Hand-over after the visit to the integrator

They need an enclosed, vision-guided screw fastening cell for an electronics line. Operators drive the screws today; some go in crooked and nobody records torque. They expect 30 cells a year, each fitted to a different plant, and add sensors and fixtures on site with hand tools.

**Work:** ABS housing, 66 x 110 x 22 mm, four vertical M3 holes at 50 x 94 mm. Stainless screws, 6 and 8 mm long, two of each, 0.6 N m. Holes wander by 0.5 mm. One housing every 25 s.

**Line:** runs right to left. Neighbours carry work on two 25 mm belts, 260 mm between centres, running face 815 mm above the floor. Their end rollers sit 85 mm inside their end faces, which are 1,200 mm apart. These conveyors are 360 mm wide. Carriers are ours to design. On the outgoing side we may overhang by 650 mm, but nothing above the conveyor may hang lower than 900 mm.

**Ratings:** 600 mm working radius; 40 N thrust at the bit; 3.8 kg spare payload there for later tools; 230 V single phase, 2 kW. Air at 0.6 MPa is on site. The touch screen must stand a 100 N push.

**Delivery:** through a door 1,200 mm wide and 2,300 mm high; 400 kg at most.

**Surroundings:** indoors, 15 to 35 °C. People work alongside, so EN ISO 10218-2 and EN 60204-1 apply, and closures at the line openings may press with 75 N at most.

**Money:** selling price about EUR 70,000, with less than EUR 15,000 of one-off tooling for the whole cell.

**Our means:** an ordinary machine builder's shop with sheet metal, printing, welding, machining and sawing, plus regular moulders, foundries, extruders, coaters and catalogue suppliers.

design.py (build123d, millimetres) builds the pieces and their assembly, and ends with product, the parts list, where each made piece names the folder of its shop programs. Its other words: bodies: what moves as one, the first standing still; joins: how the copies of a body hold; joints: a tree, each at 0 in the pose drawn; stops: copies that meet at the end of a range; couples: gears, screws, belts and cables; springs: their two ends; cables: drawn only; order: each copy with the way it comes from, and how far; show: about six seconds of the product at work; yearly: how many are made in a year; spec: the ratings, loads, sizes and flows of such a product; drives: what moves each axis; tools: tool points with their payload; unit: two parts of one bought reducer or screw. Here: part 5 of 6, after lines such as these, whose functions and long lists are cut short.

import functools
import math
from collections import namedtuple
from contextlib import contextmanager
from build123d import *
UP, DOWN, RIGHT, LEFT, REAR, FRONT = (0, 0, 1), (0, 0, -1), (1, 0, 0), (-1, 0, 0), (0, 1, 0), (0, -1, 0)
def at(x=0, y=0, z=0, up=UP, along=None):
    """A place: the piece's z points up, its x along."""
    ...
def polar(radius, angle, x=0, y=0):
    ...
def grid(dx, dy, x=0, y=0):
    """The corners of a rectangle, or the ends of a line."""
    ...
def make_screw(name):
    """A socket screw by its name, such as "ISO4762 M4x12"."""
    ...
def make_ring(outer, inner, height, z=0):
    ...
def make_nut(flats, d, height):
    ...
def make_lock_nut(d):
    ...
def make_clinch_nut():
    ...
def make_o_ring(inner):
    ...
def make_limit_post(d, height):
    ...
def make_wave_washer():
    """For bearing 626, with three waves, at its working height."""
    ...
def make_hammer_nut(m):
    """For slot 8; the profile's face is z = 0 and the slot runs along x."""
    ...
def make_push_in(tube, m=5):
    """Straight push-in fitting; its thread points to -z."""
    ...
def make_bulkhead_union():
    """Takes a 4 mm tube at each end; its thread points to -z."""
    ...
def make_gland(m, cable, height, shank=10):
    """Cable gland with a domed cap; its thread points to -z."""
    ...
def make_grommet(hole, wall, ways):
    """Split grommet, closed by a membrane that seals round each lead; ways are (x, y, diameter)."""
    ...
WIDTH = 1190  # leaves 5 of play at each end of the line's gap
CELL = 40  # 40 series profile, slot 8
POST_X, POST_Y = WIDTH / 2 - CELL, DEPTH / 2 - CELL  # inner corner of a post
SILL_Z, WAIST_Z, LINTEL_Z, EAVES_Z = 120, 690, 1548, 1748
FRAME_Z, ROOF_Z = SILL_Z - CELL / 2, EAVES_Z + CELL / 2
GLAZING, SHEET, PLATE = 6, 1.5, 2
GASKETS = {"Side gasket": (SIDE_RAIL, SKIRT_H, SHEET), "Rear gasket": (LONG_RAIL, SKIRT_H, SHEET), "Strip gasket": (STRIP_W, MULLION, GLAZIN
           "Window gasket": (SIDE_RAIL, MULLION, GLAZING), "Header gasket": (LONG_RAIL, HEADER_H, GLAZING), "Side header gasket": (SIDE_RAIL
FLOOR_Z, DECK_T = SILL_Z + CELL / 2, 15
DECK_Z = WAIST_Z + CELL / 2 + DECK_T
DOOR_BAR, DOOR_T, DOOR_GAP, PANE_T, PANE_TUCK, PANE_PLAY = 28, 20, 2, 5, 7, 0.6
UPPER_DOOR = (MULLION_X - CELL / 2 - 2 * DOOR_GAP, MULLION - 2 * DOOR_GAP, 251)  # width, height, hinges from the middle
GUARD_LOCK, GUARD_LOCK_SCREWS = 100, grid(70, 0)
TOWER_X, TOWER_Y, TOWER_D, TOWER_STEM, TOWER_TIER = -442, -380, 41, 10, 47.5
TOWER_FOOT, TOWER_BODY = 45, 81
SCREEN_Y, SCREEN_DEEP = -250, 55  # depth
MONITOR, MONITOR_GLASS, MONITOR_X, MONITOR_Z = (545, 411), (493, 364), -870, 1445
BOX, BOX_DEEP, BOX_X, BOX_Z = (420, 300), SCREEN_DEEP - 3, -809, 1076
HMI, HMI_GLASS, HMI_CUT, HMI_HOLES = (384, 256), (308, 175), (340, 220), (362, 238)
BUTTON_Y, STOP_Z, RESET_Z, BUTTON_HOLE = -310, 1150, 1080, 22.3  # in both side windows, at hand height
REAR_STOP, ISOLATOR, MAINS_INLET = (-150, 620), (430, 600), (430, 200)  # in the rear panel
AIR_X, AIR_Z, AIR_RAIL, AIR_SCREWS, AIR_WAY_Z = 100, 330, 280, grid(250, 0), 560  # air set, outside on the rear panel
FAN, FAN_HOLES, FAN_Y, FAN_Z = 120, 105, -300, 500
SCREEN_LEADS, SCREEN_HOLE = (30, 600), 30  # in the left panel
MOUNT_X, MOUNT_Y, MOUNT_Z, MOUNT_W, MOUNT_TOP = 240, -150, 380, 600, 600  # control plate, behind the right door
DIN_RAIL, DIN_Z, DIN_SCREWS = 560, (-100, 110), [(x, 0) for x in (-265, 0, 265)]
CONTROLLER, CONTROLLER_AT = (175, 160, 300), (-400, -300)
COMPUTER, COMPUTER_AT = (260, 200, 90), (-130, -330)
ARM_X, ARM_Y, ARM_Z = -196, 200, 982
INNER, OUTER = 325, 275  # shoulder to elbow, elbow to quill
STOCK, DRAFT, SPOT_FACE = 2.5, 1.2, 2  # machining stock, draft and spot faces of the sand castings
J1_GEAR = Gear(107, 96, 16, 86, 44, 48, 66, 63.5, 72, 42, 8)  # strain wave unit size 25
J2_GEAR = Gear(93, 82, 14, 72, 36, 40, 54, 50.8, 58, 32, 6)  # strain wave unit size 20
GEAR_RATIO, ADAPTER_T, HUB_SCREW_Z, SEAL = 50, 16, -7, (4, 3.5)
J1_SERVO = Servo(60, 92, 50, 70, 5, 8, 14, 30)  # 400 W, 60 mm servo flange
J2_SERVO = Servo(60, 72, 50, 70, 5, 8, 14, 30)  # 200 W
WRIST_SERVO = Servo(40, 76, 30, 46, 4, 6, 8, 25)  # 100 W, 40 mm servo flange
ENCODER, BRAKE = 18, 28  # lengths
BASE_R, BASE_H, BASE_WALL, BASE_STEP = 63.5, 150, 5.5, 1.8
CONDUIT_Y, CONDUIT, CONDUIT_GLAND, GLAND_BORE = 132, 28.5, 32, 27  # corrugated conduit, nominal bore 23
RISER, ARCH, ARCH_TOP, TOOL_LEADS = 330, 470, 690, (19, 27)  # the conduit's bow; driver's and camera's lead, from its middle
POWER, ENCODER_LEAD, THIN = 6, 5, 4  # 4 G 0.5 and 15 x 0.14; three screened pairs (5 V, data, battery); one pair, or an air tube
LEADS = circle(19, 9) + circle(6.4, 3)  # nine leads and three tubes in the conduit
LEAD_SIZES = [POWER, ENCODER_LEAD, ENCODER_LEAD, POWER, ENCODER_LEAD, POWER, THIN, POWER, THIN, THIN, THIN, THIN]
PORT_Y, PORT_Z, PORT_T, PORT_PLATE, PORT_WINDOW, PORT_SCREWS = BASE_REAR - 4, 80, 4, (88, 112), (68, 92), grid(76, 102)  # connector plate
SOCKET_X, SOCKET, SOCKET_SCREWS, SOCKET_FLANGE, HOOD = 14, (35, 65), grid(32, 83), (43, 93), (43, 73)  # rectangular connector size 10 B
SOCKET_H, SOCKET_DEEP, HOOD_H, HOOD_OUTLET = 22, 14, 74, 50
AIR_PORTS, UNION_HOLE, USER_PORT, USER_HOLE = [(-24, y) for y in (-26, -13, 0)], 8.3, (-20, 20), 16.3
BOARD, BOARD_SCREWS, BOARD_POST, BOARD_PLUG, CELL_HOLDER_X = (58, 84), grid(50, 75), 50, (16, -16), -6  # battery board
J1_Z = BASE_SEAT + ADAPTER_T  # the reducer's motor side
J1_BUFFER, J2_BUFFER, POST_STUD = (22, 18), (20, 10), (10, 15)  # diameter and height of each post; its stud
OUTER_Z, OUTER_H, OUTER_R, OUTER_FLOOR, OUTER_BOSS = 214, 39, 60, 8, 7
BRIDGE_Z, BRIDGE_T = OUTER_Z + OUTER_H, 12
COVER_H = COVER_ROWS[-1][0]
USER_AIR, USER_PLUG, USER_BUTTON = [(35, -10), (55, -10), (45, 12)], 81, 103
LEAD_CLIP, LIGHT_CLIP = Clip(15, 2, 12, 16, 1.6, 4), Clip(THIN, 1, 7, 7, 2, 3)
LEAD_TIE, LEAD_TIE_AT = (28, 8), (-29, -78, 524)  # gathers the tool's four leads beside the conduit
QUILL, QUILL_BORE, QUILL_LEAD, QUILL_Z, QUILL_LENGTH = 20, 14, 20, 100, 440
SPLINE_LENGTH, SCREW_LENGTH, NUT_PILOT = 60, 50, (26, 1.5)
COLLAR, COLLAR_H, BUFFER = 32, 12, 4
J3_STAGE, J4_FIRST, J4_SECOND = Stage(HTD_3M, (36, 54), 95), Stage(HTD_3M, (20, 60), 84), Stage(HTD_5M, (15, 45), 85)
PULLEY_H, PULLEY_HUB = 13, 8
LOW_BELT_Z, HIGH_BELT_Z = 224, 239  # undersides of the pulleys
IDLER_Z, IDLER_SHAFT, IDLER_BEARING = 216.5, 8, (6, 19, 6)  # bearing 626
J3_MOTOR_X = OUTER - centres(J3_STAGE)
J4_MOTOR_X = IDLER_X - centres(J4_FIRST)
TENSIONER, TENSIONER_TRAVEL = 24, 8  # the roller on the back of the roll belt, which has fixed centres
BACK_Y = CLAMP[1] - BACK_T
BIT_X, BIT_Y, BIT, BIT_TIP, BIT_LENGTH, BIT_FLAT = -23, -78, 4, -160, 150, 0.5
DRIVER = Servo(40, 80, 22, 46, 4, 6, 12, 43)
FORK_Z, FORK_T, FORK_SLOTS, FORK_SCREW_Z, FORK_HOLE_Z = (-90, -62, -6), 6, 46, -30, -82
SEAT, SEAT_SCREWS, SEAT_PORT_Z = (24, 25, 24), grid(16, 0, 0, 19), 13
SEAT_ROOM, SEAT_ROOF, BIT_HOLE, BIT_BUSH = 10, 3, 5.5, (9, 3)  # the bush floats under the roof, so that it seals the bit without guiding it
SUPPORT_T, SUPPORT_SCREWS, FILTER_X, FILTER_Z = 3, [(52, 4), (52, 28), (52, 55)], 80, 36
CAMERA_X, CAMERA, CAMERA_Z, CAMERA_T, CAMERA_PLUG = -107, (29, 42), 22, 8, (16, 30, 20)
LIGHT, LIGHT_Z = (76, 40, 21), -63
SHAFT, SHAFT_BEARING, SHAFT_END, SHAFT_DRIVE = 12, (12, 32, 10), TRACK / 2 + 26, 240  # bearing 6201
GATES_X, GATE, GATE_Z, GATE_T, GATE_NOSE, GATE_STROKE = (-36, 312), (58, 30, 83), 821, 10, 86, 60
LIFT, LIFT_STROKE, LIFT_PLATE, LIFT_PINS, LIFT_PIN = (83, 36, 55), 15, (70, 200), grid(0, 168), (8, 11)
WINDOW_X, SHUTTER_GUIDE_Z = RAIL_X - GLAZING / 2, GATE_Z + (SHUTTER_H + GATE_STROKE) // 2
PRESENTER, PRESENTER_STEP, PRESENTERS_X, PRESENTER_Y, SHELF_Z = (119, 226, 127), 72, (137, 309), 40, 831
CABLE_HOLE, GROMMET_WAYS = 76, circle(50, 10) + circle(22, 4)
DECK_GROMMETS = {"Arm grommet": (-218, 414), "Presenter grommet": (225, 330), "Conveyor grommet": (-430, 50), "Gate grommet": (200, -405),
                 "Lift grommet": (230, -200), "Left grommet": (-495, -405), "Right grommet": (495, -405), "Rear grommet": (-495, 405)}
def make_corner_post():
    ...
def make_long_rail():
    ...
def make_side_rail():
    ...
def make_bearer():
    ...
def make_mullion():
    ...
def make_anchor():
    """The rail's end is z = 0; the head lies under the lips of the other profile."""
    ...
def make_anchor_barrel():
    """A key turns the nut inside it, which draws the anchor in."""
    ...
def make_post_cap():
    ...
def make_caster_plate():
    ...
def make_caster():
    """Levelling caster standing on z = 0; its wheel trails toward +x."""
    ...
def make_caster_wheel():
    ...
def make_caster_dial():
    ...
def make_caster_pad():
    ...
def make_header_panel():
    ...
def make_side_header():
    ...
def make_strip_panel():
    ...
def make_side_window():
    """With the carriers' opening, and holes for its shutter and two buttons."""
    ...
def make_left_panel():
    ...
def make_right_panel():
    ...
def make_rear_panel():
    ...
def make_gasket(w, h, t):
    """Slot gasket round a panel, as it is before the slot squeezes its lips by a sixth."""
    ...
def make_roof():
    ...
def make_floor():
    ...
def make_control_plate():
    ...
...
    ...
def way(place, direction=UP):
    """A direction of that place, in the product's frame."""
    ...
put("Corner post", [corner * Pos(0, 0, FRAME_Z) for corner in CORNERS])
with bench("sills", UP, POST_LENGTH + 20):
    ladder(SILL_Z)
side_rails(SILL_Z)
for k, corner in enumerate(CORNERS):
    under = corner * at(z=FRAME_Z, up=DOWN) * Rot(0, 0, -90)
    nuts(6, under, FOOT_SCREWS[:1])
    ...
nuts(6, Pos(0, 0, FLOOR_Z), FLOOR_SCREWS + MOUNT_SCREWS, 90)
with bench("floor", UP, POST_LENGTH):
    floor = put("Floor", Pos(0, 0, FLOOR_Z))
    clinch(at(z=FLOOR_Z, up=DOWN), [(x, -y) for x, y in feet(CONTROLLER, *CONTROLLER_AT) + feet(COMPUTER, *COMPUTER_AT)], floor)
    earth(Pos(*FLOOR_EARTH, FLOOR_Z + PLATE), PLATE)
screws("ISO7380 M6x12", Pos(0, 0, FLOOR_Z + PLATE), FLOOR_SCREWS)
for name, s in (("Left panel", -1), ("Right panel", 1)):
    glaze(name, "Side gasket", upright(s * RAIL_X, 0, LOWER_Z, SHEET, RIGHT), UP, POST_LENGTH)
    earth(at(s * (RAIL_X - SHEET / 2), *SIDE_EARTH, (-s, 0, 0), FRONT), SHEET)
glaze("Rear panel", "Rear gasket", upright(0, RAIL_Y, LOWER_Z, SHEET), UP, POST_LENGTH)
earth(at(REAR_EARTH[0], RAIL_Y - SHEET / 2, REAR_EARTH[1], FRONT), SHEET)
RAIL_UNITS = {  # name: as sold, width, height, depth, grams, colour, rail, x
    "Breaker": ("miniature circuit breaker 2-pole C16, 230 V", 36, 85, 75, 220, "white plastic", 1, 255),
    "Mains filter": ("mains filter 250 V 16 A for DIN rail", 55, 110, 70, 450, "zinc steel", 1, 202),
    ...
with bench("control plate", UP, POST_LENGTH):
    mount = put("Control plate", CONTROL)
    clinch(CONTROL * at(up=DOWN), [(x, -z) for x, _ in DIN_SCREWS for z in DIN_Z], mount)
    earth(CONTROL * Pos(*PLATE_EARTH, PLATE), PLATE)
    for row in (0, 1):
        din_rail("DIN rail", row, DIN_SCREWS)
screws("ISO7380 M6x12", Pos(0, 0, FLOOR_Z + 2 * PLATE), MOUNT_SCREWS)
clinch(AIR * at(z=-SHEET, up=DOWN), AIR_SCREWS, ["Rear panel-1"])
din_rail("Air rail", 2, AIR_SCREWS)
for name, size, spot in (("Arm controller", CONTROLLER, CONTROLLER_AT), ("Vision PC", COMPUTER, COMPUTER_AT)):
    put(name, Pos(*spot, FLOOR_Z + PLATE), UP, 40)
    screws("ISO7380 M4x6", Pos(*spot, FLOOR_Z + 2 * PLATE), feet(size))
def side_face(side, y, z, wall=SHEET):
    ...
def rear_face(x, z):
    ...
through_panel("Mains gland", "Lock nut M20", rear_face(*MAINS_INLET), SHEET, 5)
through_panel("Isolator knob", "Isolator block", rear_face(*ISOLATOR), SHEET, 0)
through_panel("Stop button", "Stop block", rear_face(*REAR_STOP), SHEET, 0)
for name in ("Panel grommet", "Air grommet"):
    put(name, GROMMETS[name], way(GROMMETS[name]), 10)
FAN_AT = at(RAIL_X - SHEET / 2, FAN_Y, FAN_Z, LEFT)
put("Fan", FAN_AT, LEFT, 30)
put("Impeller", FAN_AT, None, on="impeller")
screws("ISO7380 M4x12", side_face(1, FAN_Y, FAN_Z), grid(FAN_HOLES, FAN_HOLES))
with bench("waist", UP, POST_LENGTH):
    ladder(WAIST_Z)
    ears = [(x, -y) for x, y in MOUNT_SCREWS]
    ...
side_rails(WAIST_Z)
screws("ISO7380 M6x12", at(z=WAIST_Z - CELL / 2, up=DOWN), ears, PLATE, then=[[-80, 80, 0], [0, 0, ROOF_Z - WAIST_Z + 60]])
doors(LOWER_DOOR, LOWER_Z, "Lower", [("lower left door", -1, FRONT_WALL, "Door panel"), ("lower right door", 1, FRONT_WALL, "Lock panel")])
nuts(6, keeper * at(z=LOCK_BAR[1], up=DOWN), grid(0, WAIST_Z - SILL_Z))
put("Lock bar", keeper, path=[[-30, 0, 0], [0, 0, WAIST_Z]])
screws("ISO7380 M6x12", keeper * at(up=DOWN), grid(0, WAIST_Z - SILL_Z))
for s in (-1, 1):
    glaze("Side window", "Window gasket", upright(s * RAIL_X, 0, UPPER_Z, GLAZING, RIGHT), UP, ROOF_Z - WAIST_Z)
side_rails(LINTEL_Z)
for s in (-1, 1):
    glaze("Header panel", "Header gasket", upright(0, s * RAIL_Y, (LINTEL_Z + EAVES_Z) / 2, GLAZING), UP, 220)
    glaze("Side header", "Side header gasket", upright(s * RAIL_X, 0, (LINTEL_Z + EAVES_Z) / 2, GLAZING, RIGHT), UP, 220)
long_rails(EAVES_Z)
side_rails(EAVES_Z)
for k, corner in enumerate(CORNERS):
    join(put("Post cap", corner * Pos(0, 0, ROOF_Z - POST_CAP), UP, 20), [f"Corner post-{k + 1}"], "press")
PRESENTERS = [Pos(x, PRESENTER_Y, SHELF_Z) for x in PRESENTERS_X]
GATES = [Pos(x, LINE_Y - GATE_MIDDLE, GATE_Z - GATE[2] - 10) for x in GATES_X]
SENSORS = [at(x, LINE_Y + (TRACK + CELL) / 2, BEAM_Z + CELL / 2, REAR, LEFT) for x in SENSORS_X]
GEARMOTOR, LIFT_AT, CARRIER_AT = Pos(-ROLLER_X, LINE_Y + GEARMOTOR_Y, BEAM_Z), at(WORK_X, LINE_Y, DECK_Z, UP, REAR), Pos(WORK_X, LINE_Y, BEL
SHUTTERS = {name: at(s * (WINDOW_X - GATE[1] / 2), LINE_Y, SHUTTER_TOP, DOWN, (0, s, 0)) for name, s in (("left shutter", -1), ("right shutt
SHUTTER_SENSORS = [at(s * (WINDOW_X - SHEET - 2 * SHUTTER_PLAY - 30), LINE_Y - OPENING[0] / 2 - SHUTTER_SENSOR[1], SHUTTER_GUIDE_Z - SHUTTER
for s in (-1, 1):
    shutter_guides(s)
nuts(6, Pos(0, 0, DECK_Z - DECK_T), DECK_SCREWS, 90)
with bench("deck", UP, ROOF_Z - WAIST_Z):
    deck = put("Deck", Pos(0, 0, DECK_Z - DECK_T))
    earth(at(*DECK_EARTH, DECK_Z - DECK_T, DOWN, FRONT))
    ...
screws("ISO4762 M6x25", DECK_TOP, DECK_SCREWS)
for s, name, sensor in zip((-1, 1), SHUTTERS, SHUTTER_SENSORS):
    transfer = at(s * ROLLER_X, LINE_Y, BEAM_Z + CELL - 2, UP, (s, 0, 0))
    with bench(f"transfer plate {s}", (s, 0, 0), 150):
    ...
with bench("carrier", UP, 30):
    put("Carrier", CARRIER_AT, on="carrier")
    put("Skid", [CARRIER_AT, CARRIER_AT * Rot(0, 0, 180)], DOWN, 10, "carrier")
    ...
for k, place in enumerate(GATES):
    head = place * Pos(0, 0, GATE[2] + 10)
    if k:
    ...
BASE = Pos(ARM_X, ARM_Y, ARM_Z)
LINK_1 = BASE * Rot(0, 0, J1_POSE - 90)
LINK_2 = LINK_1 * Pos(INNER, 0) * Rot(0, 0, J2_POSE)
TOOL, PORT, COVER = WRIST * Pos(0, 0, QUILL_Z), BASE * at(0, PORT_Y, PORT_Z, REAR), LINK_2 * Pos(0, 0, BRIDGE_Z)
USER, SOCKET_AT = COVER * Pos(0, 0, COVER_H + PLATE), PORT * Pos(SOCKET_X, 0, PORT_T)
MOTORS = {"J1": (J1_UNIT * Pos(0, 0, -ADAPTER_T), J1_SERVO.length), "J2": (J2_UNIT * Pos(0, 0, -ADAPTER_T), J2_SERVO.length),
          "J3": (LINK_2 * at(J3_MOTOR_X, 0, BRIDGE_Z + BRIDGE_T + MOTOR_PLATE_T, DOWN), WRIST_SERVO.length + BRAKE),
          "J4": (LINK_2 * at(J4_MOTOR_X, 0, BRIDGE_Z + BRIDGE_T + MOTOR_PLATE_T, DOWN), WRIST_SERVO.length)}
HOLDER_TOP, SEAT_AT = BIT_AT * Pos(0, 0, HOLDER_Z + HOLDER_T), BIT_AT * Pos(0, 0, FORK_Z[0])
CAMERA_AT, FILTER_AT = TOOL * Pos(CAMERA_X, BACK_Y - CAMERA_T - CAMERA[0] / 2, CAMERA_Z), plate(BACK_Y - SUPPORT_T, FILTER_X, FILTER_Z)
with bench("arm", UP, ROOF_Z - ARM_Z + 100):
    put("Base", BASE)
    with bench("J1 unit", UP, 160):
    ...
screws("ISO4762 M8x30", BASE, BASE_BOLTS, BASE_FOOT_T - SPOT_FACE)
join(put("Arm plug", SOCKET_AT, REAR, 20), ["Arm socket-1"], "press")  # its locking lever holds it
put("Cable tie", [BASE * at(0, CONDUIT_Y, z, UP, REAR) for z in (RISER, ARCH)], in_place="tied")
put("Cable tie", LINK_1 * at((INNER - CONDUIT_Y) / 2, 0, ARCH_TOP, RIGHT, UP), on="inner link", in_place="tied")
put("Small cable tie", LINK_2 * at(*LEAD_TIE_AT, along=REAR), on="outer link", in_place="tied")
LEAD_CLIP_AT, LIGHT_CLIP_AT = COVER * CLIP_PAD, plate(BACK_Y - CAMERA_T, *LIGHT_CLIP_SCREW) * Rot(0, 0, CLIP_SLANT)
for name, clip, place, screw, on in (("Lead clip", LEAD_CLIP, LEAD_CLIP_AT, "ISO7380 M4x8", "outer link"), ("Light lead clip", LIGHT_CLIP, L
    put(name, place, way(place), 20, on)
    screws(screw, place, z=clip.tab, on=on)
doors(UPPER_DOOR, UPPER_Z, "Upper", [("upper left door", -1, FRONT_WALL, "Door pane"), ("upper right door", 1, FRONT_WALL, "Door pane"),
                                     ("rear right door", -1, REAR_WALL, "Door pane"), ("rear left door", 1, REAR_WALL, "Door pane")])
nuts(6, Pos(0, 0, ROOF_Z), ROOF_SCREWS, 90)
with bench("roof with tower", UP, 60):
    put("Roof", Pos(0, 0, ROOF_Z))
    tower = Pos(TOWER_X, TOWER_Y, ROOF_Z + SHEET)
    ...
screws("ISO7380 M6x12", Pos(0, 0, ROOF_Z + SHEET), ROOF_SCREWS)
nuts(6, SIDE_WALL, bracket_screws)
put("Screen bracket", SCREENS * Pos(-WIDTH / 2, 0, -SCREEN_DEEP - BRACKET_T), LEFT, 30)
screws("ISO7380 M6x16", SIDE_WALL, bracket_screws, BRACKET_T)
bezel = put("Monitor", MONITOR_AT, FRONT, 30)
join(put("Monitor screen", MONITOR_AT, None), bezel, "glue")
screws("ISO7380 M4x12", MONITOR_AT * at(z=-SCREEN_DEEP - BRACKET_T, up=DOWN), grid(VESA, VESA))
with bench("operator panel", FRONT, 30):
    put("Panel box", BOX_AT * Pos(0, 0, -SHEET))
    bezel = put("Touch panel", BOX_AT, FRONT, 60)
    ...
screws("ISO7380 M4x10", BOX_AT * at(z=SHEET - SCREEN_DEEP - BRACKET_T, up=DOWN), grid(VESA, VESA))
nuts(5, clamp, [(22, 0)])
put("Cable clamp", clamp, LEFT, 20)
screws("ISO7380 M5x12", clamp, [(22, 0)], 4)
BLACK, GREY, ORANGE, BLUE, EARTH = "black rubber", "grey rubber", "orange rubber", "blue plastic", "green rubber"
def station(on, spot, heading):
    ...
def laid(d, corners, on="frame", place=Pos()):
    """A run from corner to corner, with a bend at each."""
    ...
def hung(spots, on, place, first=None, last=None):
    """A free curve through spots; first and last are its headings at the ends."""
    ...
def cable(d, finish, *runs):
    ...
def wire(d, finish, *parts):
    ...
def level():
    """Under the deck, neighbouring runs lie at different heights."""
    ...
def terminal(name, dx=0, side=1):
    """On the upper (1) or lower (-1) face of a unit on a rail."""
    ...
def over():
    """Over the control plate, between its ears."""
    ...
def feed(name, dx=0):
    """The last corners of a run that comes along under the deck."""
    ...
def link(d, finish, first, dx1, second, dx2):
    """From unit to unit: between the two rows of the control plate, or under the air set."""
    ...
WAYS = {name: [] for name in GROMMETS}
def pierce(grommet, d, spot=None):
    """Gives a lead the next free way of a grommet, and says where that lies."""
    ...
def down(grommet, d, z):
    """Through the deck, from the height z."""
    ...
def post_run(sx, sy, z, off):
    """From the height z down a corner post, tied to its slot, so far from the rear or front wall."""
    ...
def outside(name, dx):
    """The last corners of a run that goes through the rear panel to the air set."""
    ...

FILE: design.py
def into(box, dx, dy=0, z=None):
    """The last corners of a run that ends on top of the arm controller or the PC."""
    (_, _, h), (x, y) = box
    return [(x + dx, y + dy, z or level()), (x + dx, y + dy, FLOOR_Z + PLATE + h)]


def behind(face, wall, run=30):
    """Out of the contact block of a button."""
    return [point(face, z=-wall - 48), point(face, z=-wall - 48 - run)]


ARM_BOX, PC_BOX = (CONTROLLER, CONTROLLER_AT), (COMPUTER, COMPUTER_AT)
SIDES = ((-1, "Left"), (1, "Right"))

# Mains, earth and the 24 V rail
inlet, switch = rear_face(*MAINS_INLET), rear_face(*ISOLATOR)
wire(9, BLACK, [point(inlet, z=24), point(inlet, z=-50), point(switch, 0, 20, -25)])
wire(8, BLACK, behind(switch, SHEET, 60), over(), feed("Breaker"))
link(6, BLACK, "Breaker", 0, "Mains filter", -15)
link(6, BLACK, "Mains filter", 15, "Terminals", 50)
for k, (name, dx) in enumerate((("Contactor", 30), ("Power supply", 20), ("Presenter supply", 10))):
    link(6, BLACK, "Terminals", 30 - 12 * k, name, dx)
for k, name in enumerate(("Driver amplifier", "Speed controller")):
    link(6, BLACK, "Contactor", 15 * k - 8, name, -18)
wire(8, BLACK, feed("Contactor", 20)[::-1], into(ARM_BOX, 60, 50))
for k, lug in enumerate(EARTHS):  # floor, three panels, control plate, frame and deck, each with a wire of its own
    end, lead = point(lug), point(lug, -24)
    if end[2] > MOUNT_Z:
        wire(4, EARTH, [end, lead, (*lead[:2], max(level(), min(end[2] + 60, WAIST_Z - 65)) - 25 * (end[2] > WAIST_Z - 40))], over(), feed("Terminals", 8 * k - 40))
    else:
        x, y, z = terminal("Terminals", 4 * k - 45, -1)
        wire(4, EARTH, [(x, y, z), (x, y, z - 30), point(lug, -45), end])
link(4, GREY, "Power supply", -20, "Terminals", -50)
for k, name in enumerate(("Safety relay", "PLC", "Light controller")):
    link(4, GREY, "Terminals", -40 + 8 * k, name, 6)
link(4, GREY, "Safety relay", -6, "Contactor", -35)
link(4, GREY, "Safety relay", 14, "Driver amplifier", -6)
for k, name in enumerate(("Driver amplifier", "Speed controller", "Light controller")):
    link(4, GREY, "PLC", 60 - 40 * k, name, 5 - 17 * (k == 2))
for source, dx, name, dx2 in (("Safety relay", -18, "Air set", 0), ("PLC", -70, "Valve island", 52), ("PLC", -65, "Ejector", 5)):
    wire(4, GREY, feed(source, dx)[::-1], over(), outside(name, dx2))
wire(4, GREY, feed("Power supply", 15)[::-1], into(PC_BOX, 60))
wire(4, GREY, feed("Terminals", -45)[::-1], into(ARM_BOX, 30, 50))

wire(4, GREY, [point(FAN_AT, 0, 0, 12)[:2] + [FAN_Z + FAN / 2], point(FAN_AT, 0, 0, 12)[:2] + [level()]], feed("Power supply", -15))
wire(5, GREY, feed("PLC", -60)[::-1], into(ARM_BOX, 60, 20))
wire(5, GREY, into(ARM_BOX, 60, -10)[::-1], into(PC_BOX, -60))
wire(4, GREY, feed("Safety relay", 18)[::-1], into(ARM_BOX, 60, -40))

# Stop circuit
wire(4, GREY, behind(rear_face(*REAR_STOP), SHEET), over(), feed("Safety relay", 14))
for (s, side), sensor in zip(SIDES, SHUTTER_SENSORS):
    wire(4, GREY, [point(sensor, z=12), point(sensor, z=30)], [(s * (POST_X - 60), -POST_Y + 30, SHUTTER_GUIDE_Z - 100)], down(side, 4, DECK_Z + 30), feed("Safety relay", 2 * s))
    for k, z in enumerate((STOP_Z, RESET_Z)):
        wire(4, GREY, behind(side_face(s, BUTTON_Y, z, GLAZING), GLAZING), down(side, 4, z - 40), feed("Safety relay", s * (6 + 4 * k)))
for s, grommet in ((-1, "Left"), (1, "Rear")):
    x, y, z = UPPER_DOOR[0] / 2 + DOOR_GAP, s * (POST_Y - 10), LINTEL_Z - CELL / 2 - 12
    wire(5, GREY, [(x - GUARD_LOCK / 2, y, z), (GUARD_LOCK / 2 - x, y, z)])
    wire(5, GREY, [(-x - GUARD_LOCK / 2, y, z)], post_run(-1, s, z, 10), down(grommet, 5, DECK_Z + 40), over() * (s > 0), feed("Safety relay", -14))

# Tower, screens, conveyor and presenters
wire(5, GREY, [(TOWER_X, TOWER_Y, ROOF_Z + SHEET + TOWER_FOOT + 10), (TOWER_X, TOWER_Y, EAVES_Z - 50)], post_run(-1, -1, EAVES_Z - 50, 16), down("Left", 5, DECK_Z + 40), feed("PLC", -45))
for k, (x, z, rear, end) in enumerate([(MONITOR_X, MONITOR_Z, SCREEN_DEEP, into(PC_BOX, -20)), (MONITOR_X, MONITOR_Z, SCREEN_DEEP, over() + feed("Terminals", -20)),
                                       (BOX_X, BOX_Z, 36 + SHEET, feed("PLC", -55)), (BOX_X, BOX_Z, 36 + SHEET, over() + feed("Power supply"))]):
    (u, v), y, wall = grid(8, 8)[k], SCREEN_Y + SCREEN_DEEP + 30, -WIDTH / 2 - 12 - 6 * (k % 2)
    _, way_y, way_z = pierce("Panel grommet", 5, (u, -v))
    wire(5, BLACK, [(x, SCREEN_Y + rear, z + v), (x, y, z + v), (wall, y, z + v), (wall, way_y, z + v), (wall, way_y, way_z), (60 - POST_X, way_y, way_z), (140 - POST_X, way_y, end[0][2])], end)
motor_box = point(GEARMOTOR, 52, 0, 125)
wire(7, ORANGE, [motor_box, (motor_box[0] + 30, *motor_box[1:])], down("Conveyor", 7, DECK_Z + 60), over(), feed("Speed controller", 22))
for k, place in enumerate(SENSORS):
    x, y, z = point(place, 0, 37, 22)
    wire(4, GREY, [(x, y, z), (x, y + 20, z), (x, y + 20, DECK_Z + 20)], [(x, DECK_GROMMETS["Presenter grommet"][1], DECK_Z + 20)] * (k > 0),
         down("Presenter" if k else "Conveyor", 4, DECK_Z + 20), over(), feed("PLC", -24 + 8 * k))
for k, place in enumerate(PRESENTERS):
    for j, end in enumerate((("Presenter supply", 20 * k - 10), ("PLC", 5 + 8 * k))):
        x, y, z = point(place, 20 * j - 10, PRESENTER[1], 25)
        wire(4, BLACK, [(x, y, z), (x, y + 40 + 12 * j, z)], down("Presenter", 4, z - 40), over(), feed(*end))

# Air: from the air set by the valves to the cylinders, whose reed switches go to the PLC, and to the ejector. Only closed tubes cross the cabinet.
link(6, BLUE, "Air set", 25, "Valve island", -30)
link(6, BLUE, "Air set", 10, "Ejector", 0)
for k, (place, size, grommet) in enumerate(((GATES[0], GATE, "Gate"), (GATES[1], GATE, "Gate"), (LIFT_AT, LIFT, "Lift"), *[(place, GATE, side) for place, (_, side) in zip(SHUTTERS.values(), SIDES)])):
    hanging = k > 2
    for j, port in enumerate(cylinder_ports(size)):
        mouth, out = point(place * port, z=18), point(place * port, z=36 + 8 * j + 20 * (size is LIFT))
        low = out[2] if hanging else DECK_Z + 12 + 8 * j
        aside = [(math.copysign(POST_X - 55, out[0]), *out[1:])] if hanging else [(out[0], out[1] - 35, low)] * (size is GATE)
        wire(4, BLACK, [mouth, out], aside, down(grommet, 4, low), over() * (grommet == "Right"), outside("Valve island", 20 * k + 8 * j - 50))
    x, y, z = point(place, -12, -size[1] / 2, 20)
    out = point(place, -12, -size[1] / 2 - 18 - 20 * hanging, 20)
    wire(3, GREY, [(x, y, z), out], [(out[0], out[1] - 50, z)] * (size is LIFT), down(grommet, 3, z), feed("PLC", 25 + 10 * k))

# The arm: its cable, the conduit, and the harness inside.
ARM_CABLE, TRUNK_Y = 28, PORT_Y + PORT_T + HOOD_OUTLET
TRUNK = [(31, -90), (5, -181), (DECK_GROMMETS["Arm grommet"][0] - ARM_X, DECK_Z - DECK_T - ARM_Z)]


def trunk(d, dy):
    """Down behind the pedestal and through the deck, so far behind the arm's cable."""
    pierce("Arm grommet", d, (0, ARM_Y + TRUNK_Y + dy - DECK_GROMMETS["Arm grommet"][1]))
    return hung([(x, TRUNK_Y + dy, z) for x, z in TRUNK], "frame", BASE, DOWN, DOWN)


def under_deck(d, dy, *parts):
    """On from the trunk's lower end."""
    corners = [corner for part in parts for corner in part]
    x, y, z = point(BASE, TRUNK[-1][0], TRUNK_Y + dy, TRUNK[-1][1])
    return laid(d, [(x, y, z), (x, y, corners[0][2]), *corners])[1:]


def backward(*runs):
    return [[on, spot, [0 - v for v in heading]] for run in runs[::-1] for on, spot, heading in run[::-1]]


plug = SOCKET_AT * PLUG_OUTLET
cable(ARM_CABLE, BLACK, [station("frame", point(plug, z=58), Vector(way(plug)))], trunk(ARM_CABLE, 0), under_deck(ARM_CABLE, 0, into(ARM_BOX, -15, 0, 590)))


def arch(u, v):
    """From the base's gland over to the outer link's, so far off the conduit's middle."""
    return [station("frame", point(BASE, u, CONDUIT_Y + v, ARCH), Vector(UP)), station("inner link", point(LINK_1, (INNER - CONDUIT_Y) / 2, u, ARCH_TOP + v), Vector(way(LINK_1, RIGHT))),
            station("outer link", point(LINK_2, u, -v, ARCH), Vector(DOWN))]


cable(CONDUIT, BLACK, [station("frame", point(BASE, 0, CONDUIT_Y, z), Vector(UP)) for z in (BASE_H + 35, RISER)], arch(0, 0), [station("outer link", point(USER, z=35), Vector(DOWN))])
SOCKET_BACK, CEILING = PORT_Y + PORT_T - SOCKET_DEEP, BRIDGE_Z + COVER_H
TURN_Y = PORT_Y - BOARD_POST + 7  # the leads turn up just behind the battery board
J2_TOP, J3_TOP, J4_TOP = (point(place, z=-length)[2] - ARM_Z for place, length in (MOTORS["J2"], MOTORS["J3"], MOTORS["J4"]))
HARNESS = [  # hole of the inserts, and the way under the cover, which starts at that height; they fill 57 % of the conduit
    (ORANGE, 3, J2_TOP + 34, [(-4, -46, J2_TOP + 10), (-4, -46, J2_TOP - 20), (-4, -30, J2_TOP - 45)]),
    (GREY, 4, J2_TOP, []),
    (ORANGE, 7, 350, [(40, 44, 350), (120, 44, 350), (160, 0, 305), (J3_MOTOR_X - 20, 0, 305)]),
    (GREY, 2, 352, [(40, -36, 352), (150, -36, 352), (175, -24, J3_TOP - 9), (J3_MOTOR_X - 7, -24, J3_TOP - 9)]),
    (GREY, 6, 340, [(30, -43, 340), (140, -43, 340), (160, 0, 340), (J3_MOTOR_X - 20, 0, 340)]),
    (ORANGE, 5, 352, [(J4_MOTOR_X, 36, 352), (J4_MOTOR_X, 36, 318), (J4_MOTOR_X, 20, 296)]),
    (GREY, 1, 362, [(J4_MOTOR_X, -24, 362), (J4_MOTOR_X, -24, J4_TOP - 3)]),
    (GREY, 8, 352, [(USER_BUTTON, 0, 352), (USER_BUTTON, 0, CEILING + PLATE - 16)]),
    (GREY, 0, 353, [(USER_PLUG, 0, 353), (USER_PLUG, 0, CEILING + PLATE - 10)])]


def through_conduit(finish, hole, start, z, tail):
    """From the back of the connector plate to a place under the cover."""
    (u, v), d = LEADS[hole], LEAD_SIZES[hole]
    cable(d, finish, laid(d, [start, (start[0], TURN_Y, start[2]), (u, CONDUIT_Y + v, BASE_H - 15), (u, CONDUIT_Y + v, BASE_H + 35)], place=BASE), arch(0.9 * u, 0.9 * v),
          laid(d, [(u, -v, CEILING + 37), (u, -v, z), *tail], "outer link", LINK_2))


for k, (finish, hole, z, tail) in enumerate(HARNESS):
    start = (SOCKET_X + LEADS[hole][0], SOCKET_BACK, PORT_Z - 12 + 5 * (k % 4)) if hole else (USER_PORT[0], PORT_Y + PORT_T - 10, PORT_Z - USER_PORT[1])
    through_conduit(finish, hole, start, z, tail)
for hole, (x, y), (px, py) in zip((11, 9, 10), USER_AIR, AIR_PORTS):
    through_conduit(BLUE, hole, (px, PORT_Y + PORT_T - 14, PORT_Z - py), CEILING - 28, [(x, y, CEILING - 28), (x, y, CEILING + PLATE - 14)])
J1_END = J1_Z - ADAPTER_T - J1_SERVO.length
for d, x, finish, tail in ((ENCODER_LEAD, 4, GREY, [(4, TURN_Y, J1_END + 7), (4, 38, J1_END + 7)]), (POWER, 14, ORANGE, [(14, TURN_Y, 12), (14, 80, 12), (14, 52, 50), (14, 30, 50)])):
    cable(d, finish, laid(d, [(x, SOCKET_BACK, PORT_Z - 22), (x, TURN_Y, PORT_Z - 22), *tail], place=BASE))
x, y, z = point(at(0, PORT_Y, PORT_Z, REAR) * at(up=DOWN), *BOARD_PLUG, BOARD_POST + 1.6)
cable(3, GREY, laid(3, [(x, y, z), (x, y - 22, z), (22, y - 22, 26), (20, SOCKET_BACK - 14, 26), (20, SOCKET_BACK - 14, PORT_Z - 26), (20, SOCKET_BACK, PORT_Z - 26)], place=BASE))

# The tool's leads are tied along the conduit, and hang in a loop in front of the cover, where a clip holds them clear of the work. They come down beside the
# outer link, and reach the head under it.
LOOP = [LEAD_TIE_AT[::2], (-38, 396), (-21, 322), (19, 269), (62, 256)]
CREST = [(162, 5, 353), (217, 35, 387), (268, 70, 364), (287, 75, 310)]  # after the clip: x, the lean off the cover that gives the quill its slack, z
HANK = [(x, 3 * k - 120, z) for k in range(5) for x, z in [polar(26, -90 * k, OUTER + 24, 236 - k)]]  # a spare turn for the roll of the head
UNDER_LINK = OUTER_Z - 10


def clipped(d, clip, place, on, angle=0):
    """Through a clip; the lead lies against its band at that angle."""
    eye = place * clip_eye(clip)
    return [station(on, point(eye, *polar((clip.bore - d) / 2, angle), s * clip.width / 2), Vector(way(eye))) for s in (-1, 1)]


def loop(d, y, angle, inside=0):
    """Down from the tie, through the clip and over the crest, or so far inside it."""
    crest = [(x - inside / 2 * (k > 1), y - out, z - inside * (k < 3)) for k, (x, out, z) in enumerate(CREST)]
    return (hung([(x, y, z) for x, z in LOOP], "outer link", LINK_2, DOWN, RIGHT) + clipped(d, LEAD_CLIP, LEAD_CLIP_AT, "outer link", angle)
            + hung(crest, "outer link", LINK_2, way(LEAD_CLIP_AT, RIGHT), DOWN))


def tool_lead(d, dy, start, *runs):
    """From the cabinet up behind the arm's cable and its plug, and along the conduit."""
    cable(d, BLACK, backward(trunk(d, dy), under_deck(d, dy, start)), hung([(SOCKET_X, TRUNK_Y + dy + 12, PORT_Z + 30), (0, CONDUIT_Y + dy, RISER)], "frame", BASE, UP, UP), arch(0, dy)[:2], *runs)


tool_lead(8, TOOL_LEADS[0], over() + feed("Driver amplifier", 18), loop(8, -82, 20), hung(HANK, "outer link", LINK_2, DOWN, DOWN),
          [station("slide", point(HOLDER_TOP, 7, -24, DRIVER.length - 9), Vector(LEFT))])
tool_lead(7, TOOL_LEADS[1], into(PC_BOX, 20), loop(7, -72, -171, 20),
          hung([(260, -190, 245), (225, -110, UNDER_LINK)], "outer link", LINK_2, (-1, 0, -1), (0, 1, -0.4)),
          [station("quill", point(CAMERA_AT, 6 + CAMERA_PLUG[1] / 2, -4, CAMERA[1] + 12), Vector(LEFT))])
cable(4, BLACK, hung([(USER_PLUG, 0, CEILING + 32), (35, -15, 530), (0, -55, 575)], "outer link", LINK_2, (-0.3, 0, 1), (-0.6, -0.8, 0)), loop(4, -90, -60, 6),
      hung([(240, -160, 240), (190, -90, UNDER_LINK)], "outer link", LINK_2), backward(clipped(4, LIGHT_CLIP, LIGHT_CLIP_AT, "quill")),
      [station("quill", point(TOOL, CAMERA_X - 30, -70, LIGHT_Z + LIGHT[2]), Vector(DOWN))])
cable(4, BLACK, hung([(*USER_AIR[0], CEILING + 20), (26, -12, 526), (0, -45, 565)], "outer link", LINK_2, UP, (-0.6, -0.8, 0)), loop(4, -66, -102)[:-1],
      hung([(312, -152, 305), (338, -146, 258)], "outer link", LINK_2), hung([(FILTER_X, BACK_Y - SUPPORT_T - 9, FILTER_Z + 60), (FILTER_X, BACK_Y - SUPPORT_T - 9, FILTER_Z + 45)], "quill", TOOL))
cable(4, BLACK, hung([(FILTER_X, BACK_Y - SUPPORT_T - 9, FILTER_Z), (89, -58, -36)], "quill", TOOL, DOWN, DOWN),
      hung([(55, BIT_Y, FORK_Z[0] + SEAT_PORT_Z), (BIT_X + SEAT[0] / 2 + 18, BIT_Y, FORK_Z[0] + SEAT_PORT_Z)], "slide", TOOL))
for d, finish, dy, start, (px, py), stands, turn in ((THIN, BLACK, -17, outside("Ejector", -5), AIR_PORTS[0], 18, 12), (POWER, GREY, -24, over() + feed("Light controller"), USER_PORT, 30, 4)):
    cable(d, finish, backward(trunk(d, dy), under_deck(d, dy, start)),  # vacuum and user wiring, to the base
          laid(d, [(px, TRUNK_Y + turn, 20), (px, TRUNK_Y + turn, PORT_Z - py), (px, PORT_Y + PORT_T + stands, PORT_Z - py)], place=BASE))


def copies(name, piece):
    return [place * piece for place in PLACES[name]]


if __name__ == "__main__":
    assembly = Compound(children=[
        *copies("Corner post", make_corner_post()),  # Corner post
        *copies("Long rail", make_long_rail()),  # Long rail
        *copies("Anchor barrel", make_anchor_barrel()),  # Anchor barrel
        *copies("Anchor", make_anchor()),  # Anchor
        *copies("Bearer", make_bearer()),  # Bearer
        *copies("Side rail", make_side_rail()),  # Side rail
        *copies("Hammer nut M6", make_hammer_nut(6)),  # Hammer nut M6
        *copies("Caster plate", make_caster_plate()),  # Caster plate
        *copies("Caster", make_caster()),  # Caster
        *copies("Caster wheel", make_caster_wheel()),  # Caster wheel
        *copies("Caster dial", make_caster_dial()),  # Caster dial
        *copies("Caster pad", make_caster_pad()),  # Caster pad
        *copies("Floor", make_floor()),  # Floor
        *copies("Earth washer", make_ring(10, 5.3, 0.6)),  # Earth washer
        *copies("Earth lug", make_earth_lug()),  # Earth lug
        *copies("Left panel", make_left_panel()),  # Left panel
        *copies("Side gasket", make_gasket(*GASKETS["Side gasket"])),  # Side gasket
        *copies("Right panel", make_right_panel()),  # Right panel
        *copies("Rear panel", make_rear_panel()),  # Rear panel
        *copies("Rear gasket", make_gasket(*GASKETS["Rear gasket"])),  # Rear gasket
        *copies("Control plate", make_control_plate()),  # Control plate
        *copies("DIN rail", make_din_rail(DIN_RAIL, DIN_SCREWS)),  # DIN rail
        *copies("Air rail", make_din_rail(AIR_RAIL, AIR_SCREWS)),  # Air rail
        *copies("Terminals", make_rail_unit(*RAIL_UNITS["Terminals"][1:4])),  # Terminals
        *copies("Driver amplifier", make_rail_unit(*RAIL_UNITS["Driver amplifier"][1:4])),  # Driver amplifier
        *copies("Speed controller", make_rail_unit(*RAIL_UNITS["Speed controller"][1:4])),  # Speed controller
        *copies("Air set", make_rail_unit(*RAIL_UNITS["Air set"][1:4])),  # Air set
        *copies("Valve island", make_rail_unit(*RAIL_UNITS["Valve island"][1:4])),  # Valve island
        *copies("Ejector", make_rail_unit(*RAIL_UNITS["Ejector"][1:4])),  # Ejector
        *copies("Breaker", make_rail_unit(*RAIL_UNITS["Breaker"][1:4])),  # Breaker
        *copies("Mains filter", make_rail_unit(*RAIL_UNITS["Mains filter"][1:4])),  # Mains filter
        *copies("Contactor", make_rail_unit(*RAIL_UNITS["Contactor"][1:4])),  # Contactor
        *copies("Safety relay", make_rail_unit(*RAIL_UNITS["Safety relay"][1:4])),  # Safety relay
        *copies("Power supply", make_rail_unit(*RAIL_UNITS["Power supply"][1:4])),  # Power supply
        *copies("Presenter supply", make_rail_unit(*RAIL_UNITS["Presenter supply"][1:4])),  # Presenter supply
        *copies("PLC", make_rail_unit(*RAIL_UNITS["PLC"][1:4])),  # PLC
        *copies("Light controller", make_rail_unit(*RAIL_UNITS["Light controller"][1:4])),  # Light controller
        *copies("Arm controller", make_floor_unit(CONTROLLER)),  # Arm controller
        *copies("Vision PC", make_floor_unit(COMPUTER)),  # Vision PC
        *copies("Stop button", make_stop_button()),  # Stop button
        *copies("Stop block", make_contact_block()),  # Stop block
        *copies("Reset button", make_panel_part(22, 29, 12, 14)),  # Reset button
        *copies("Reset block", make_contact_block()),  # Reset block
        *copies("Isolator knob", make_isolator_knob()),  # Isolator knob
        *copies("Isolator block", make_contact_block()),  # Isolator block
        *copies("Mains gland", make_gland(20, 10, 24)),  # Mains gland
        *copies("Lock nut M20", make_lock_nut(20)),  # Lock nut M20
        *copies("Panel grommet", make_grommet(SCREEN_HOLE, SHEET, WAYS["Panel grommet"])),  # Panel grommet
        *copies("Air grommet", make_grommet(CABLE_HOLE, SHEET, WAYS["Air grommet"])),  # Air grommet
        *copies("Fan", make_fan()),  # Fan
        *copies("Impeller", make_impeller()),  # Impeller
        *copies("Mullion", make_mullion()),  # Mullion
        *copies("Strip panel", make_strip_panel()),  # Strip panel
        *copies("Strip gasket", make_gasket(*GASKETS["Strip gasket"])),  # Strip gasket
        *copies("Hammer nut M5", make_hammer_nut(5)),  # Hammer nut M5
        *copies("Earth bridge", make_earth_bridge()),  # Earth bridge
        *copies("Catch", make_catch()),  # Catch
        *copies("Lower hinge stile", make_lower_hinge_stile()),  # Lower hinge stile
        *copies("Door corner", make_door_corner()),  # Door corner
        *copies("Lower door rail", make_lower_door_rail()),  # Lower door rail
        *copies("Door panel", make_door_panel()),  # Door panel
        *copies("Tongue stile", make_tongue_stile()),  # Tongue stile

        *copies("Pull", make_pull()),  # Pull
        *copies("Pull floor", make_pull_floor()),  # Pull floor
        *copies("Strike", make_strike()),  # Strike
        *copies("Door tongue", make_door_tongue()),  # Door tongue
        *copies("Hinge frame leaf", hinge_leaf(-1)),  # Hinge frame leaf
        *copies("Hinge door leaf", hinge_leaf(1)),  # Hinge door leaf
        *copies("Lock panel", make_lock_panel()),  # Lock panel
        *copies("Lower stile", make_lower_stile()),  # Lower stile
        *copies("Lock barrel", make_lock_barrel()),  # Lock barrel
        *copies("Lock nut M19", make_lock_nut(19)),  # Lock nut M19
        *copies("Lock plug", make_lock_plug()),  # Lock plug
        *copies("Lock bar", make_lock_bar()),  # Lock bar
        *copies("Side window", make_side_window()),  # Side window
        *copies("Window gasket", make_gasket(*GASKETS["Window gasket"])),  # Window gasket
        *copies("Header panel", make_header_panel()),  # Header panel
        *copies("Header gasket", make_gasket(*GASKETS["Header gasket"])),  # Header gasket
        *copies("Side header", make_side_header()),  # Side header
        *copies("Side header gasket", make_gasket(*GASKETS["Side header gasket"])),  # Side header gasket
        *copies("Post cap", make_post_cap()),  # Post cap
        *copies("Deck", make_deck()),  # Deck
        *copies("Arm grommet", make_grommet(CABLE_HOLE, DECK_T, WAYS["Arm grommet"])),  # Arm grommet
        *copies("Presenter grommet", make_grommet(CABLE_HOLE, DECK_T, WAYS["Presenter grommet"])),  # Presenter grommet
        *copies("Conveyor grommet", make_grommet(CABLE_HOLE, DECK_T, WAYS["Conveyor grommet"])),  # Conveyor grommet
        *copies("Gate grommet", make_grommet(CABLE_HOLE, DECK_T, WAYS["Gate grommet"])),  # Gate grommet
        *copies("Lift grommet", make_grommet(CABLE_HOLE, DECK_T, WAYS["Lift grommet"])),  # Lift grommet
        *copies("Left grommet", make_grommet(CABLE_HOLE, DECK_T, WAYS["Left grommet"])),  # Left grommet
        *copies("Right grommet", make_grommet(CABLE_HOLE, DECK_T, WAYS["Right grommet"])),  # Right grommet
        *copies("Rear grommet", make_grommet(CABLE_HOLE, DECK_T, WAYS["Rear grommet"])),  # Rear grommet
        *copies("Lift cylinder", make_guided_cylinder(LIFT)),  # Lift cylinder
        *copies("Lift cylinder head", make_cylinder_head(LIFT)),  # Lift cylinder head
        *copies("Air fitting", make_push_in(4)),  # Air fitting
        *copies("Lift plate", make_lift_plate()),  # Lift plate
        *copies("Round pin", make_locating_pin(False)),  # Round pin
        *copies("Diamond pin", make_locating_pin(True)),  # Diamond pin
        *copies("Conveyor beam", make_conveyor_beam()),  # Conveyor beam
        *copies("Wear strip", make_wear_strip()),  # Wear strip
        *copies("Conveyor stand", make_conveyor_stand()),  # Conveyor stand
        *copies("Shaft bearing outer ring", make_bearing(SHAFT_BEARING, False)),  # Shaft bearing outer ring
        *copies("Shaft bearing inner ring", make_bearing(SHAFT_BEARING, True)),  # Shaft bearing inner ring
        *copies("Drive shaft", make_drive_shaft()),  # Drive shaft
        *copies("Belt roller", make_belt_roller()),  # Belt roller
        *copies("Return shaft", make_return_shaft()),  # Return shaft
        *copies("Flat belt", make_flat_belt()),  # Flat belt
        *copies("Shaft key", make_shaft_key()),  # Shaft key
        *copies("Gearmotor", make_gearmotor()),  # Gearmotor
        *copies("Gearmotor output", make_gearmotor_output()),  # Gearmotor output
        *copies("Gate cylinder", make_guided_cylinder(GATE)),  # Gate cylinder
        *copies("Gate cylinder head", make_cylinder_head(GATE)),  # Gate cylinder head
        *copies("Gate", make_gate()),  # Gate
        *copies("Gate buffer", make_gate_buffer()),  # Gate buffer
        *copies("Entry gate", make_entry_gate()),  # Entry gate
        *copies("Carrier sensor", make_carrier_sensor()),  # Carrier sensor
        *copies("Take up washer", make_take_up_washer()),  # Take up washer
        *copies("Shelf leg", make_shelf_leg()),  # Shelf leg
        *copies("Shelf", make_shelf()),  # Shelf
        *copies("Presenter", make_presenter()),  # Presenter
        *copies("Presenter guide", make_presenter_guide()),  # Presenter guide
        *copies("Presenter lid", make_presenter_lid()),  # Presenter lid
        *copies("Presenter disc", make_presenter_disc()),  # Presenter disc
        *copies("Pedestal foot", make_pedestal_foot()),  # Pedestal foot
        *copies("Pedestal leg", make_pedestal_leg()),  # Pedestal leg
        *copies("Pedestal top", make_pedestal_top()),  # Pedestal top
        *copies("Transfer plate", make_transfer_plate()),  # Transfer plate
        *copies("Entry guide", make_entry_guide()),  # Entry guide
        *copies("Shutter", make_shutter()),  # Shutter
        *copies("Shutter guide", make_shutter_guide()),  # Shutter guide
        *copies("Shutter sensor", make_panel_part(12, 11, 12, 30)),  # Shutter sensor
        *copies("Carrier", make_carrier()),  # Carrier
        *copies("Skid", make_skid()),  # Skid
        *copies("Nest", make_nest()),  # Nest
        *copies("Workpiece", make_workpiece()),  # Workpiece
        *copies("Base", make_base()),  # Base
        *copies("J1 adapter", make_j1_adapter()),  # J1 adapter
        *copies("J1 motor", make_servo(J1_SERVO)),  # J1 motor
        *copies("J1 rotor", make_rotor(J1_SERVO)),  # J1 rotor
        *copies("J1 encoder", make_encoder(J1_SERVO)),  # J1 encoder
        *copies("J1 wave generator", make_wave_generator(J1_GEAR)),  # J1 wave generator
        *copies("J1 O-ring", make_o_ring(J1_GEAR.spigot + 2.5)),  # J1 O-ring
        *copies("J1 circular spline", make_circular_spline(J1_GEAR)),  # J1 circular spline
        *copies("J1 seal", make_seal(J1_GEAR)),  # J1 seal
        *copies("J1 flexspline", make_flexspline(J1_GEAR)),  # J1 flexspline
        *copies("Port plate", make_port_plate()),  # Port plate
        *copies("Arm socket", make_arm_socket()),  # Arm socket
        *copies("Bulkhead union", make_bulkhead_union()),  # Bulkhead union
        *copies("Lock nut M8", make_lock_nut(8)),  # Lock nut M8
        *copies("Board post", make_standoff(3, 5.5, BOARD_POST, PORT_T)),  # Board post
        *copies("Battery board", make_battery_board()),  # Battery board
        *copies("Conduit gland", make_gland(CONDUIT_GLAND, GLAND_BORE, 35)),  # Conduit gland
        *copies("Gland insert", make_gland_insert()),  # Gland insert
        *copies("Inner link", make_inner_link()),  # Inner link
        *copies("J1 limit post", make_limit_post(*J1_BUFFER)),  # J1 limit post
        *copies("J2 limit post", make_limit_post(*J2_BUFFER)),  # J2 limit post
        *copies("Link cap", make_link_cap()),  # Link cap
        *copies("Outer link", make_outer_link()),  # Outer link
        *copies("J2 adapter", make_j2_adapter()),  # J2 adapter
        *copies("J2 motor", make_servo(J2_SERVO)),  # J2 motor
        *copies("J2 rotor", make_rotor(J2_SERVO)),  # J2 rotor
        *copies("J2 encoder", make_encoder(J2_SERVO)),  # J2 encoder
        *copies("J2 wave generator", make_wave_generator(J2_GEAR)),  # J2 wave generator
        *copies("J2 O-ring", make_o_ring(J2_GEAR.spigot + 2.5)),  # J2 O-ring
        *copies("J2 circular spline", make_circular_spline(J2_GEAR)),  # J2 circular spline
        *copies("J2 seal", make_seal(J2_GEAR)),  # J2 seal
        *copies("J2 flexspline", make_flexspline(J2_GEAR)),  # J2 flexspline
        *copies("Spline nut ring", make_nut_ring(LOW_BELT_Z - OUTER_Z - SPOT_FACE)),  # Spline nut ring
        *copies("Spline nut", make_quill_nut(SPLINE_LENGTH, True)),  # Spline nut
        *copies("Roll pulley", make_nut_pulley(J4_SECOND)),  # Roll pulley
        *copies("Idler bearing outer ring", make_bearing(IDLER_BEARING, False)),  # Idler bearing outer ring
        *copies("Idler bearing inner ring", make_bearing(IDLER_BEARING, True)),  # Idler bearing inner ring
        *copies("Idler shaft", make_idler_shaft()),  # Idler shaft
        *copies("Idler pinion", make_pulley(J4_SECOND, 0)),  # Idler pinion
        *copies("Idler wheel", make_pulley(J4_FIRST, 1)),  # Idler wheel
        *copies("Wave washer", make_wave_washer()),  # Wave washer
        *copies("Roll belt", make_toothed_belt(J4_SECOND)),  # Roll belt
        *copies("Tensioner post", make_tensioner_post()),  # Tensioner post
        *copies("Tensioner roller", make_ring(TENSIONER, 9.1, 11, 3)),  # Tensioner roller
        *copies("Wide washer M5", make_ring(25, 5.3, 1.5)),  # Wide washer M5
        *copies("Bridge", make_bridge()),  # Bridge
        *copies("Screw nut ring", make_nut_ring(BRIDGE_Z + BRIDGE_T - HIGH_BELT_Z - PULLEY_H)),  # Screw nut ring
        *copies("Screw nut", make_quill_nut(SCREW_LENGTH, False)),  # Screw nut
        *copies("Lift pulley", make_nut_pulley(J3_STAGE)),  # Lift pulley
        *copies("Motor plate", make_motor_plate()),  # Motor plate
        *copies("J3 motor", make_servo(WRIST_SERVO)),  # J3 motor
        *copies("J3 rotor", make_rotor(WRIST_SERVO)),  # J3 rotor
        *copies("J3 encoder", make_encoder(WRIST_SERVO)),  # J3 encoder
        *copies("J3 brake", servo_can(WRIST_SERVO, -BRAKE, 0)),  # J3 brake
        *copies("J3 pulley", make_pulley(J3_STAGE, 0, PULLEY_HUB)),  # J3 pulley
        *copies("Lift belt", make_toothed_belt(J3_STAGE)),  # Lift belt
        *copies("J4 motor", make_servo(WRIST_SERVO)),  # J4 motor
        *copies("J4 rotor", make_rotor(WRIST_SERVO)),  # J4 rotor
        *copies("J4 encoder", make_encoder(WRIST_SERVO)),  # J4 encoder
        *copies("J4 pulley", make_pulley(J4_FIRST, 0, PULLEY_HUB, [PULLEY_H - 1])),  # J4 pulley
        *copies("Roll motor belt", make_toothed_belt(J4_FIRST)),  # Roll motor belt
        *copies("Quill", make_quill()),  # Quill
        *copies("Quill collar", make_collar()),  # Quill collar
        *copies("Quill buffer", make_ring(COLLAR, QUILL + 0.2, BUFFER)),  # Quill buffer
        *copies("Arm cover", make_arm_cover()),  # Arm cover
        *copies("Nose cap", make_nose_cap()),  # Nose cap
        *copies("User panel", make_user_panel()),  # User panel
        *copies("Lock nut M32", make_lock_nut(32)),  # Lock nut M32
        *copies("User socket", make_panel_part(16, 24, 30, 10)),  # User socket
        *copies("Lock nut M16", make_lock_nut(16)),  # Lock nut M16
        *copies("Brake button", make_panel_part(12, 15, 8, 16)),  # Brake button
        *copies("Lock nut M12", make_lock_nut(12)),  # Lock nut M12
        *copies("Quill clamp", make_quill_clamp()),  # Quill clamp
        *copies("Back plate", make_back_plate()),  # Back plate
        *copies("Guide rail", make_guide_rail()),  # Guide rail
        *copies("Guide carriage", make_guide_carriage()),  # Guide carriage
        *copies("Slide plate", make_slide_plate()),  # Slide plate
        *copies("Driver holder", make_driver_holder()),  # Driver holder
        *copies("Rod block", make_rod_block()),  # Rod block
        *copies("Guide rod", make_guide_rod()),  # Guide rod
        *copies("Slide spring", make_slide_spring()),  # Slide spring
        *copies("Driver", make_servo(DRIVER)),  # Driver
        *copies("Driver spindle", make_rotor(DRIVER)),  # Driver spindle
        *copies("Driver encoder", make_encoder(DRIVER)),  # Driver encoder
        *copies("Bit", make_bit()),  # Bit
        *copies("Nozzle fork", make_nozzle_fork()),  # Nozzle fork
        *copies("Nozzle seat", make_nozzle_seat()),  # Nozzle seat
        *copies("Bit bush", make_ring(BIT_BUSH[0], BIT + 0.05, BIT_BUSH[1])),  # Bit bush
        *copies("Nozzle sleeve", make_nozzle_sleeve()),  # Nozzle sleeve
        *copies("Nozzle spring", make_nozzle_spring()),  # Nozzle spring
        *copies("Nozzle", make_nozzle()),  # Nozzle
        *copies("Filter support", make_filter_support()),  # Filter support
        *copies("Vacuum filter", make_vacuum_filter()),  # Vacuum filter
        *copies("Camera bracket", make_camera_bracket()),  # Camera bracket
        *copies("Camera", make_camera()),  # Camera
        *copies("Lens", make_lens()),  # Lens
        *copies("Ring light", make_ring_light()),  # Ring light
        *copies("Arm plug", make_arm_plug()),  # Arm plug
        *copies("Cable tie", make_cable_tie()),  # Cable tie
        *copies("Small cable tie", make_small_cable_tie()),  # Small cable tie
        *copies("Lead clip", make_clip(LEAD_CLIP)),  # Lead clip
        *copies("Light lead clip", make_clip(LIGHT_CLIP)),  # Light lead clip
        *copies("Guard lock", make_guard_lock()),  # Guard lock
        *copies("Coded strike", make_strike()),  # Coded strike
        *copies("Upper hinge stile", make_upper_hinge_stile()),  # Upper hinge stile
        *copies("Upper door rail", make_upper_door_rail()),  # Upper door rail
        *copies("Door pane", make_door_pane()),  # Door pane
        *copies("Upper stile", make_upper_stile()),  # Upper stile
        *copies("Roof", make_roof()),  # Roof
        *copies("Tower", make_tower()),  # Tower
        *copies("Green tier", make_tier()),  # Green tier
        *copies("Amber tier", make_tier()),  # Amber tier
        *copies("Red tier", make_tier()),  # Red tier
        *copies("Tower cap", make_tier(6, 4)),  # Tower cap
        *copies("Lock nut M10", make_lock_nut(10)),  # Lock nut M10
        *copies("Wide washer M10", make_ring(30, 10.5, 2.5)),  # Wide washer M10
        *copies("Screen bracket", make_screen_bracket()),  # Screen bracket
        *copies("Monitor", make_monitor()),  # Monitor
        *copies("Monitor screen", make_glass(MONITOR_GLASS)),  # Monitor screen
        *copies("Panel box", make_panel_box()),  # Panel box
        *copies("Touch panel", make_touch_panel()),  # Touch panel
        *copies("Touch screen", make_glass(HMI_GLASS)),  # Touch screen
        *copies("Box post", make_standoff(4, 7, 50, 7.5)),  # Box post
        *copies("Box back", make_box_back()),  # Box back
        *copies("Cable clamp", make_cable_clamp()),  # Cable clamp
        *copies("ISO4762 M8x25", make_screw("ISO4762 M8x25")),  # ISO4762 M8x25
        *copies("ISO4762 M6x25", make_screw("ISO4762 M6x25")),  # ISO4762 M6x25
        *copies("CLINCH M4", make_clinch_nut()),  # CLINCH M4
        *copies("ISO7380 M5x10", make_screw("ISO7380 M5x10")),  # ISO7380 M5x10
        *copies("ISO4032 M5", make_nut(8, 5, 4.7)),  # ISO4032 M5
        *copies("ISO7380 M6x12", make_screw("ISO7380 M6x12")),  # ISO7380 M6x12
        *copies("ISO7380 M4x6", make_screw("ISO7380 M4x6")),  # ISO7380 M4x6
        *copies("ISO7380 M4x12", make_screw("ISO7380 M4x12")),  # ISO7380 M4x12
        *copies("ISO4762 M6x16", make_screw("ISO4762 M6x16")),  # ISO4762 M6x16
        *copies("ISO7380 M4x8", make_screw("ISO7380 M4x8")),  # ISO7380 M4x8
        *copies("ISO10642 M5x16", make_screw("ISO10642 M5x16")),  # ISO10642 M5x16
        *copies("ISO10642 M5x10", make_screw("ISO10642 M5x10")),  # ISO10642 M5x10
        *copies("ISO4762 M5x25", make_screw("ISO4762 M5x25")),  # ISO4762 M5x25
        *copies("ISO7380 M5x8", make_screw("ISO7380 M5x8")),  # ISO7380 M5x8
        *copies("ISO7380 M5x14", make_screw("ISO7380 M5x14")),  # ISO7380 M5x14
        *copies("ISO2338 4x18", make_pin(4, 18)),  # ISO2338 4x18
        *copies("ISO4762 M6x20", make_screw("ISO4762 M6x20")),  # ISO4762 M6x20
        *copies("ISO4026 M5x8", make_screw("ISO4026 M5x8")),  # ISO4026 M5x8
        *copies("ISO4762 M5x35", make_screw("ISO4762 M5x35")),  # ISO4762 M5x35
        *copies("ISO4762 M5x12", make_screw("ISO4762 M5x12")),  # ISO4762 M5x12
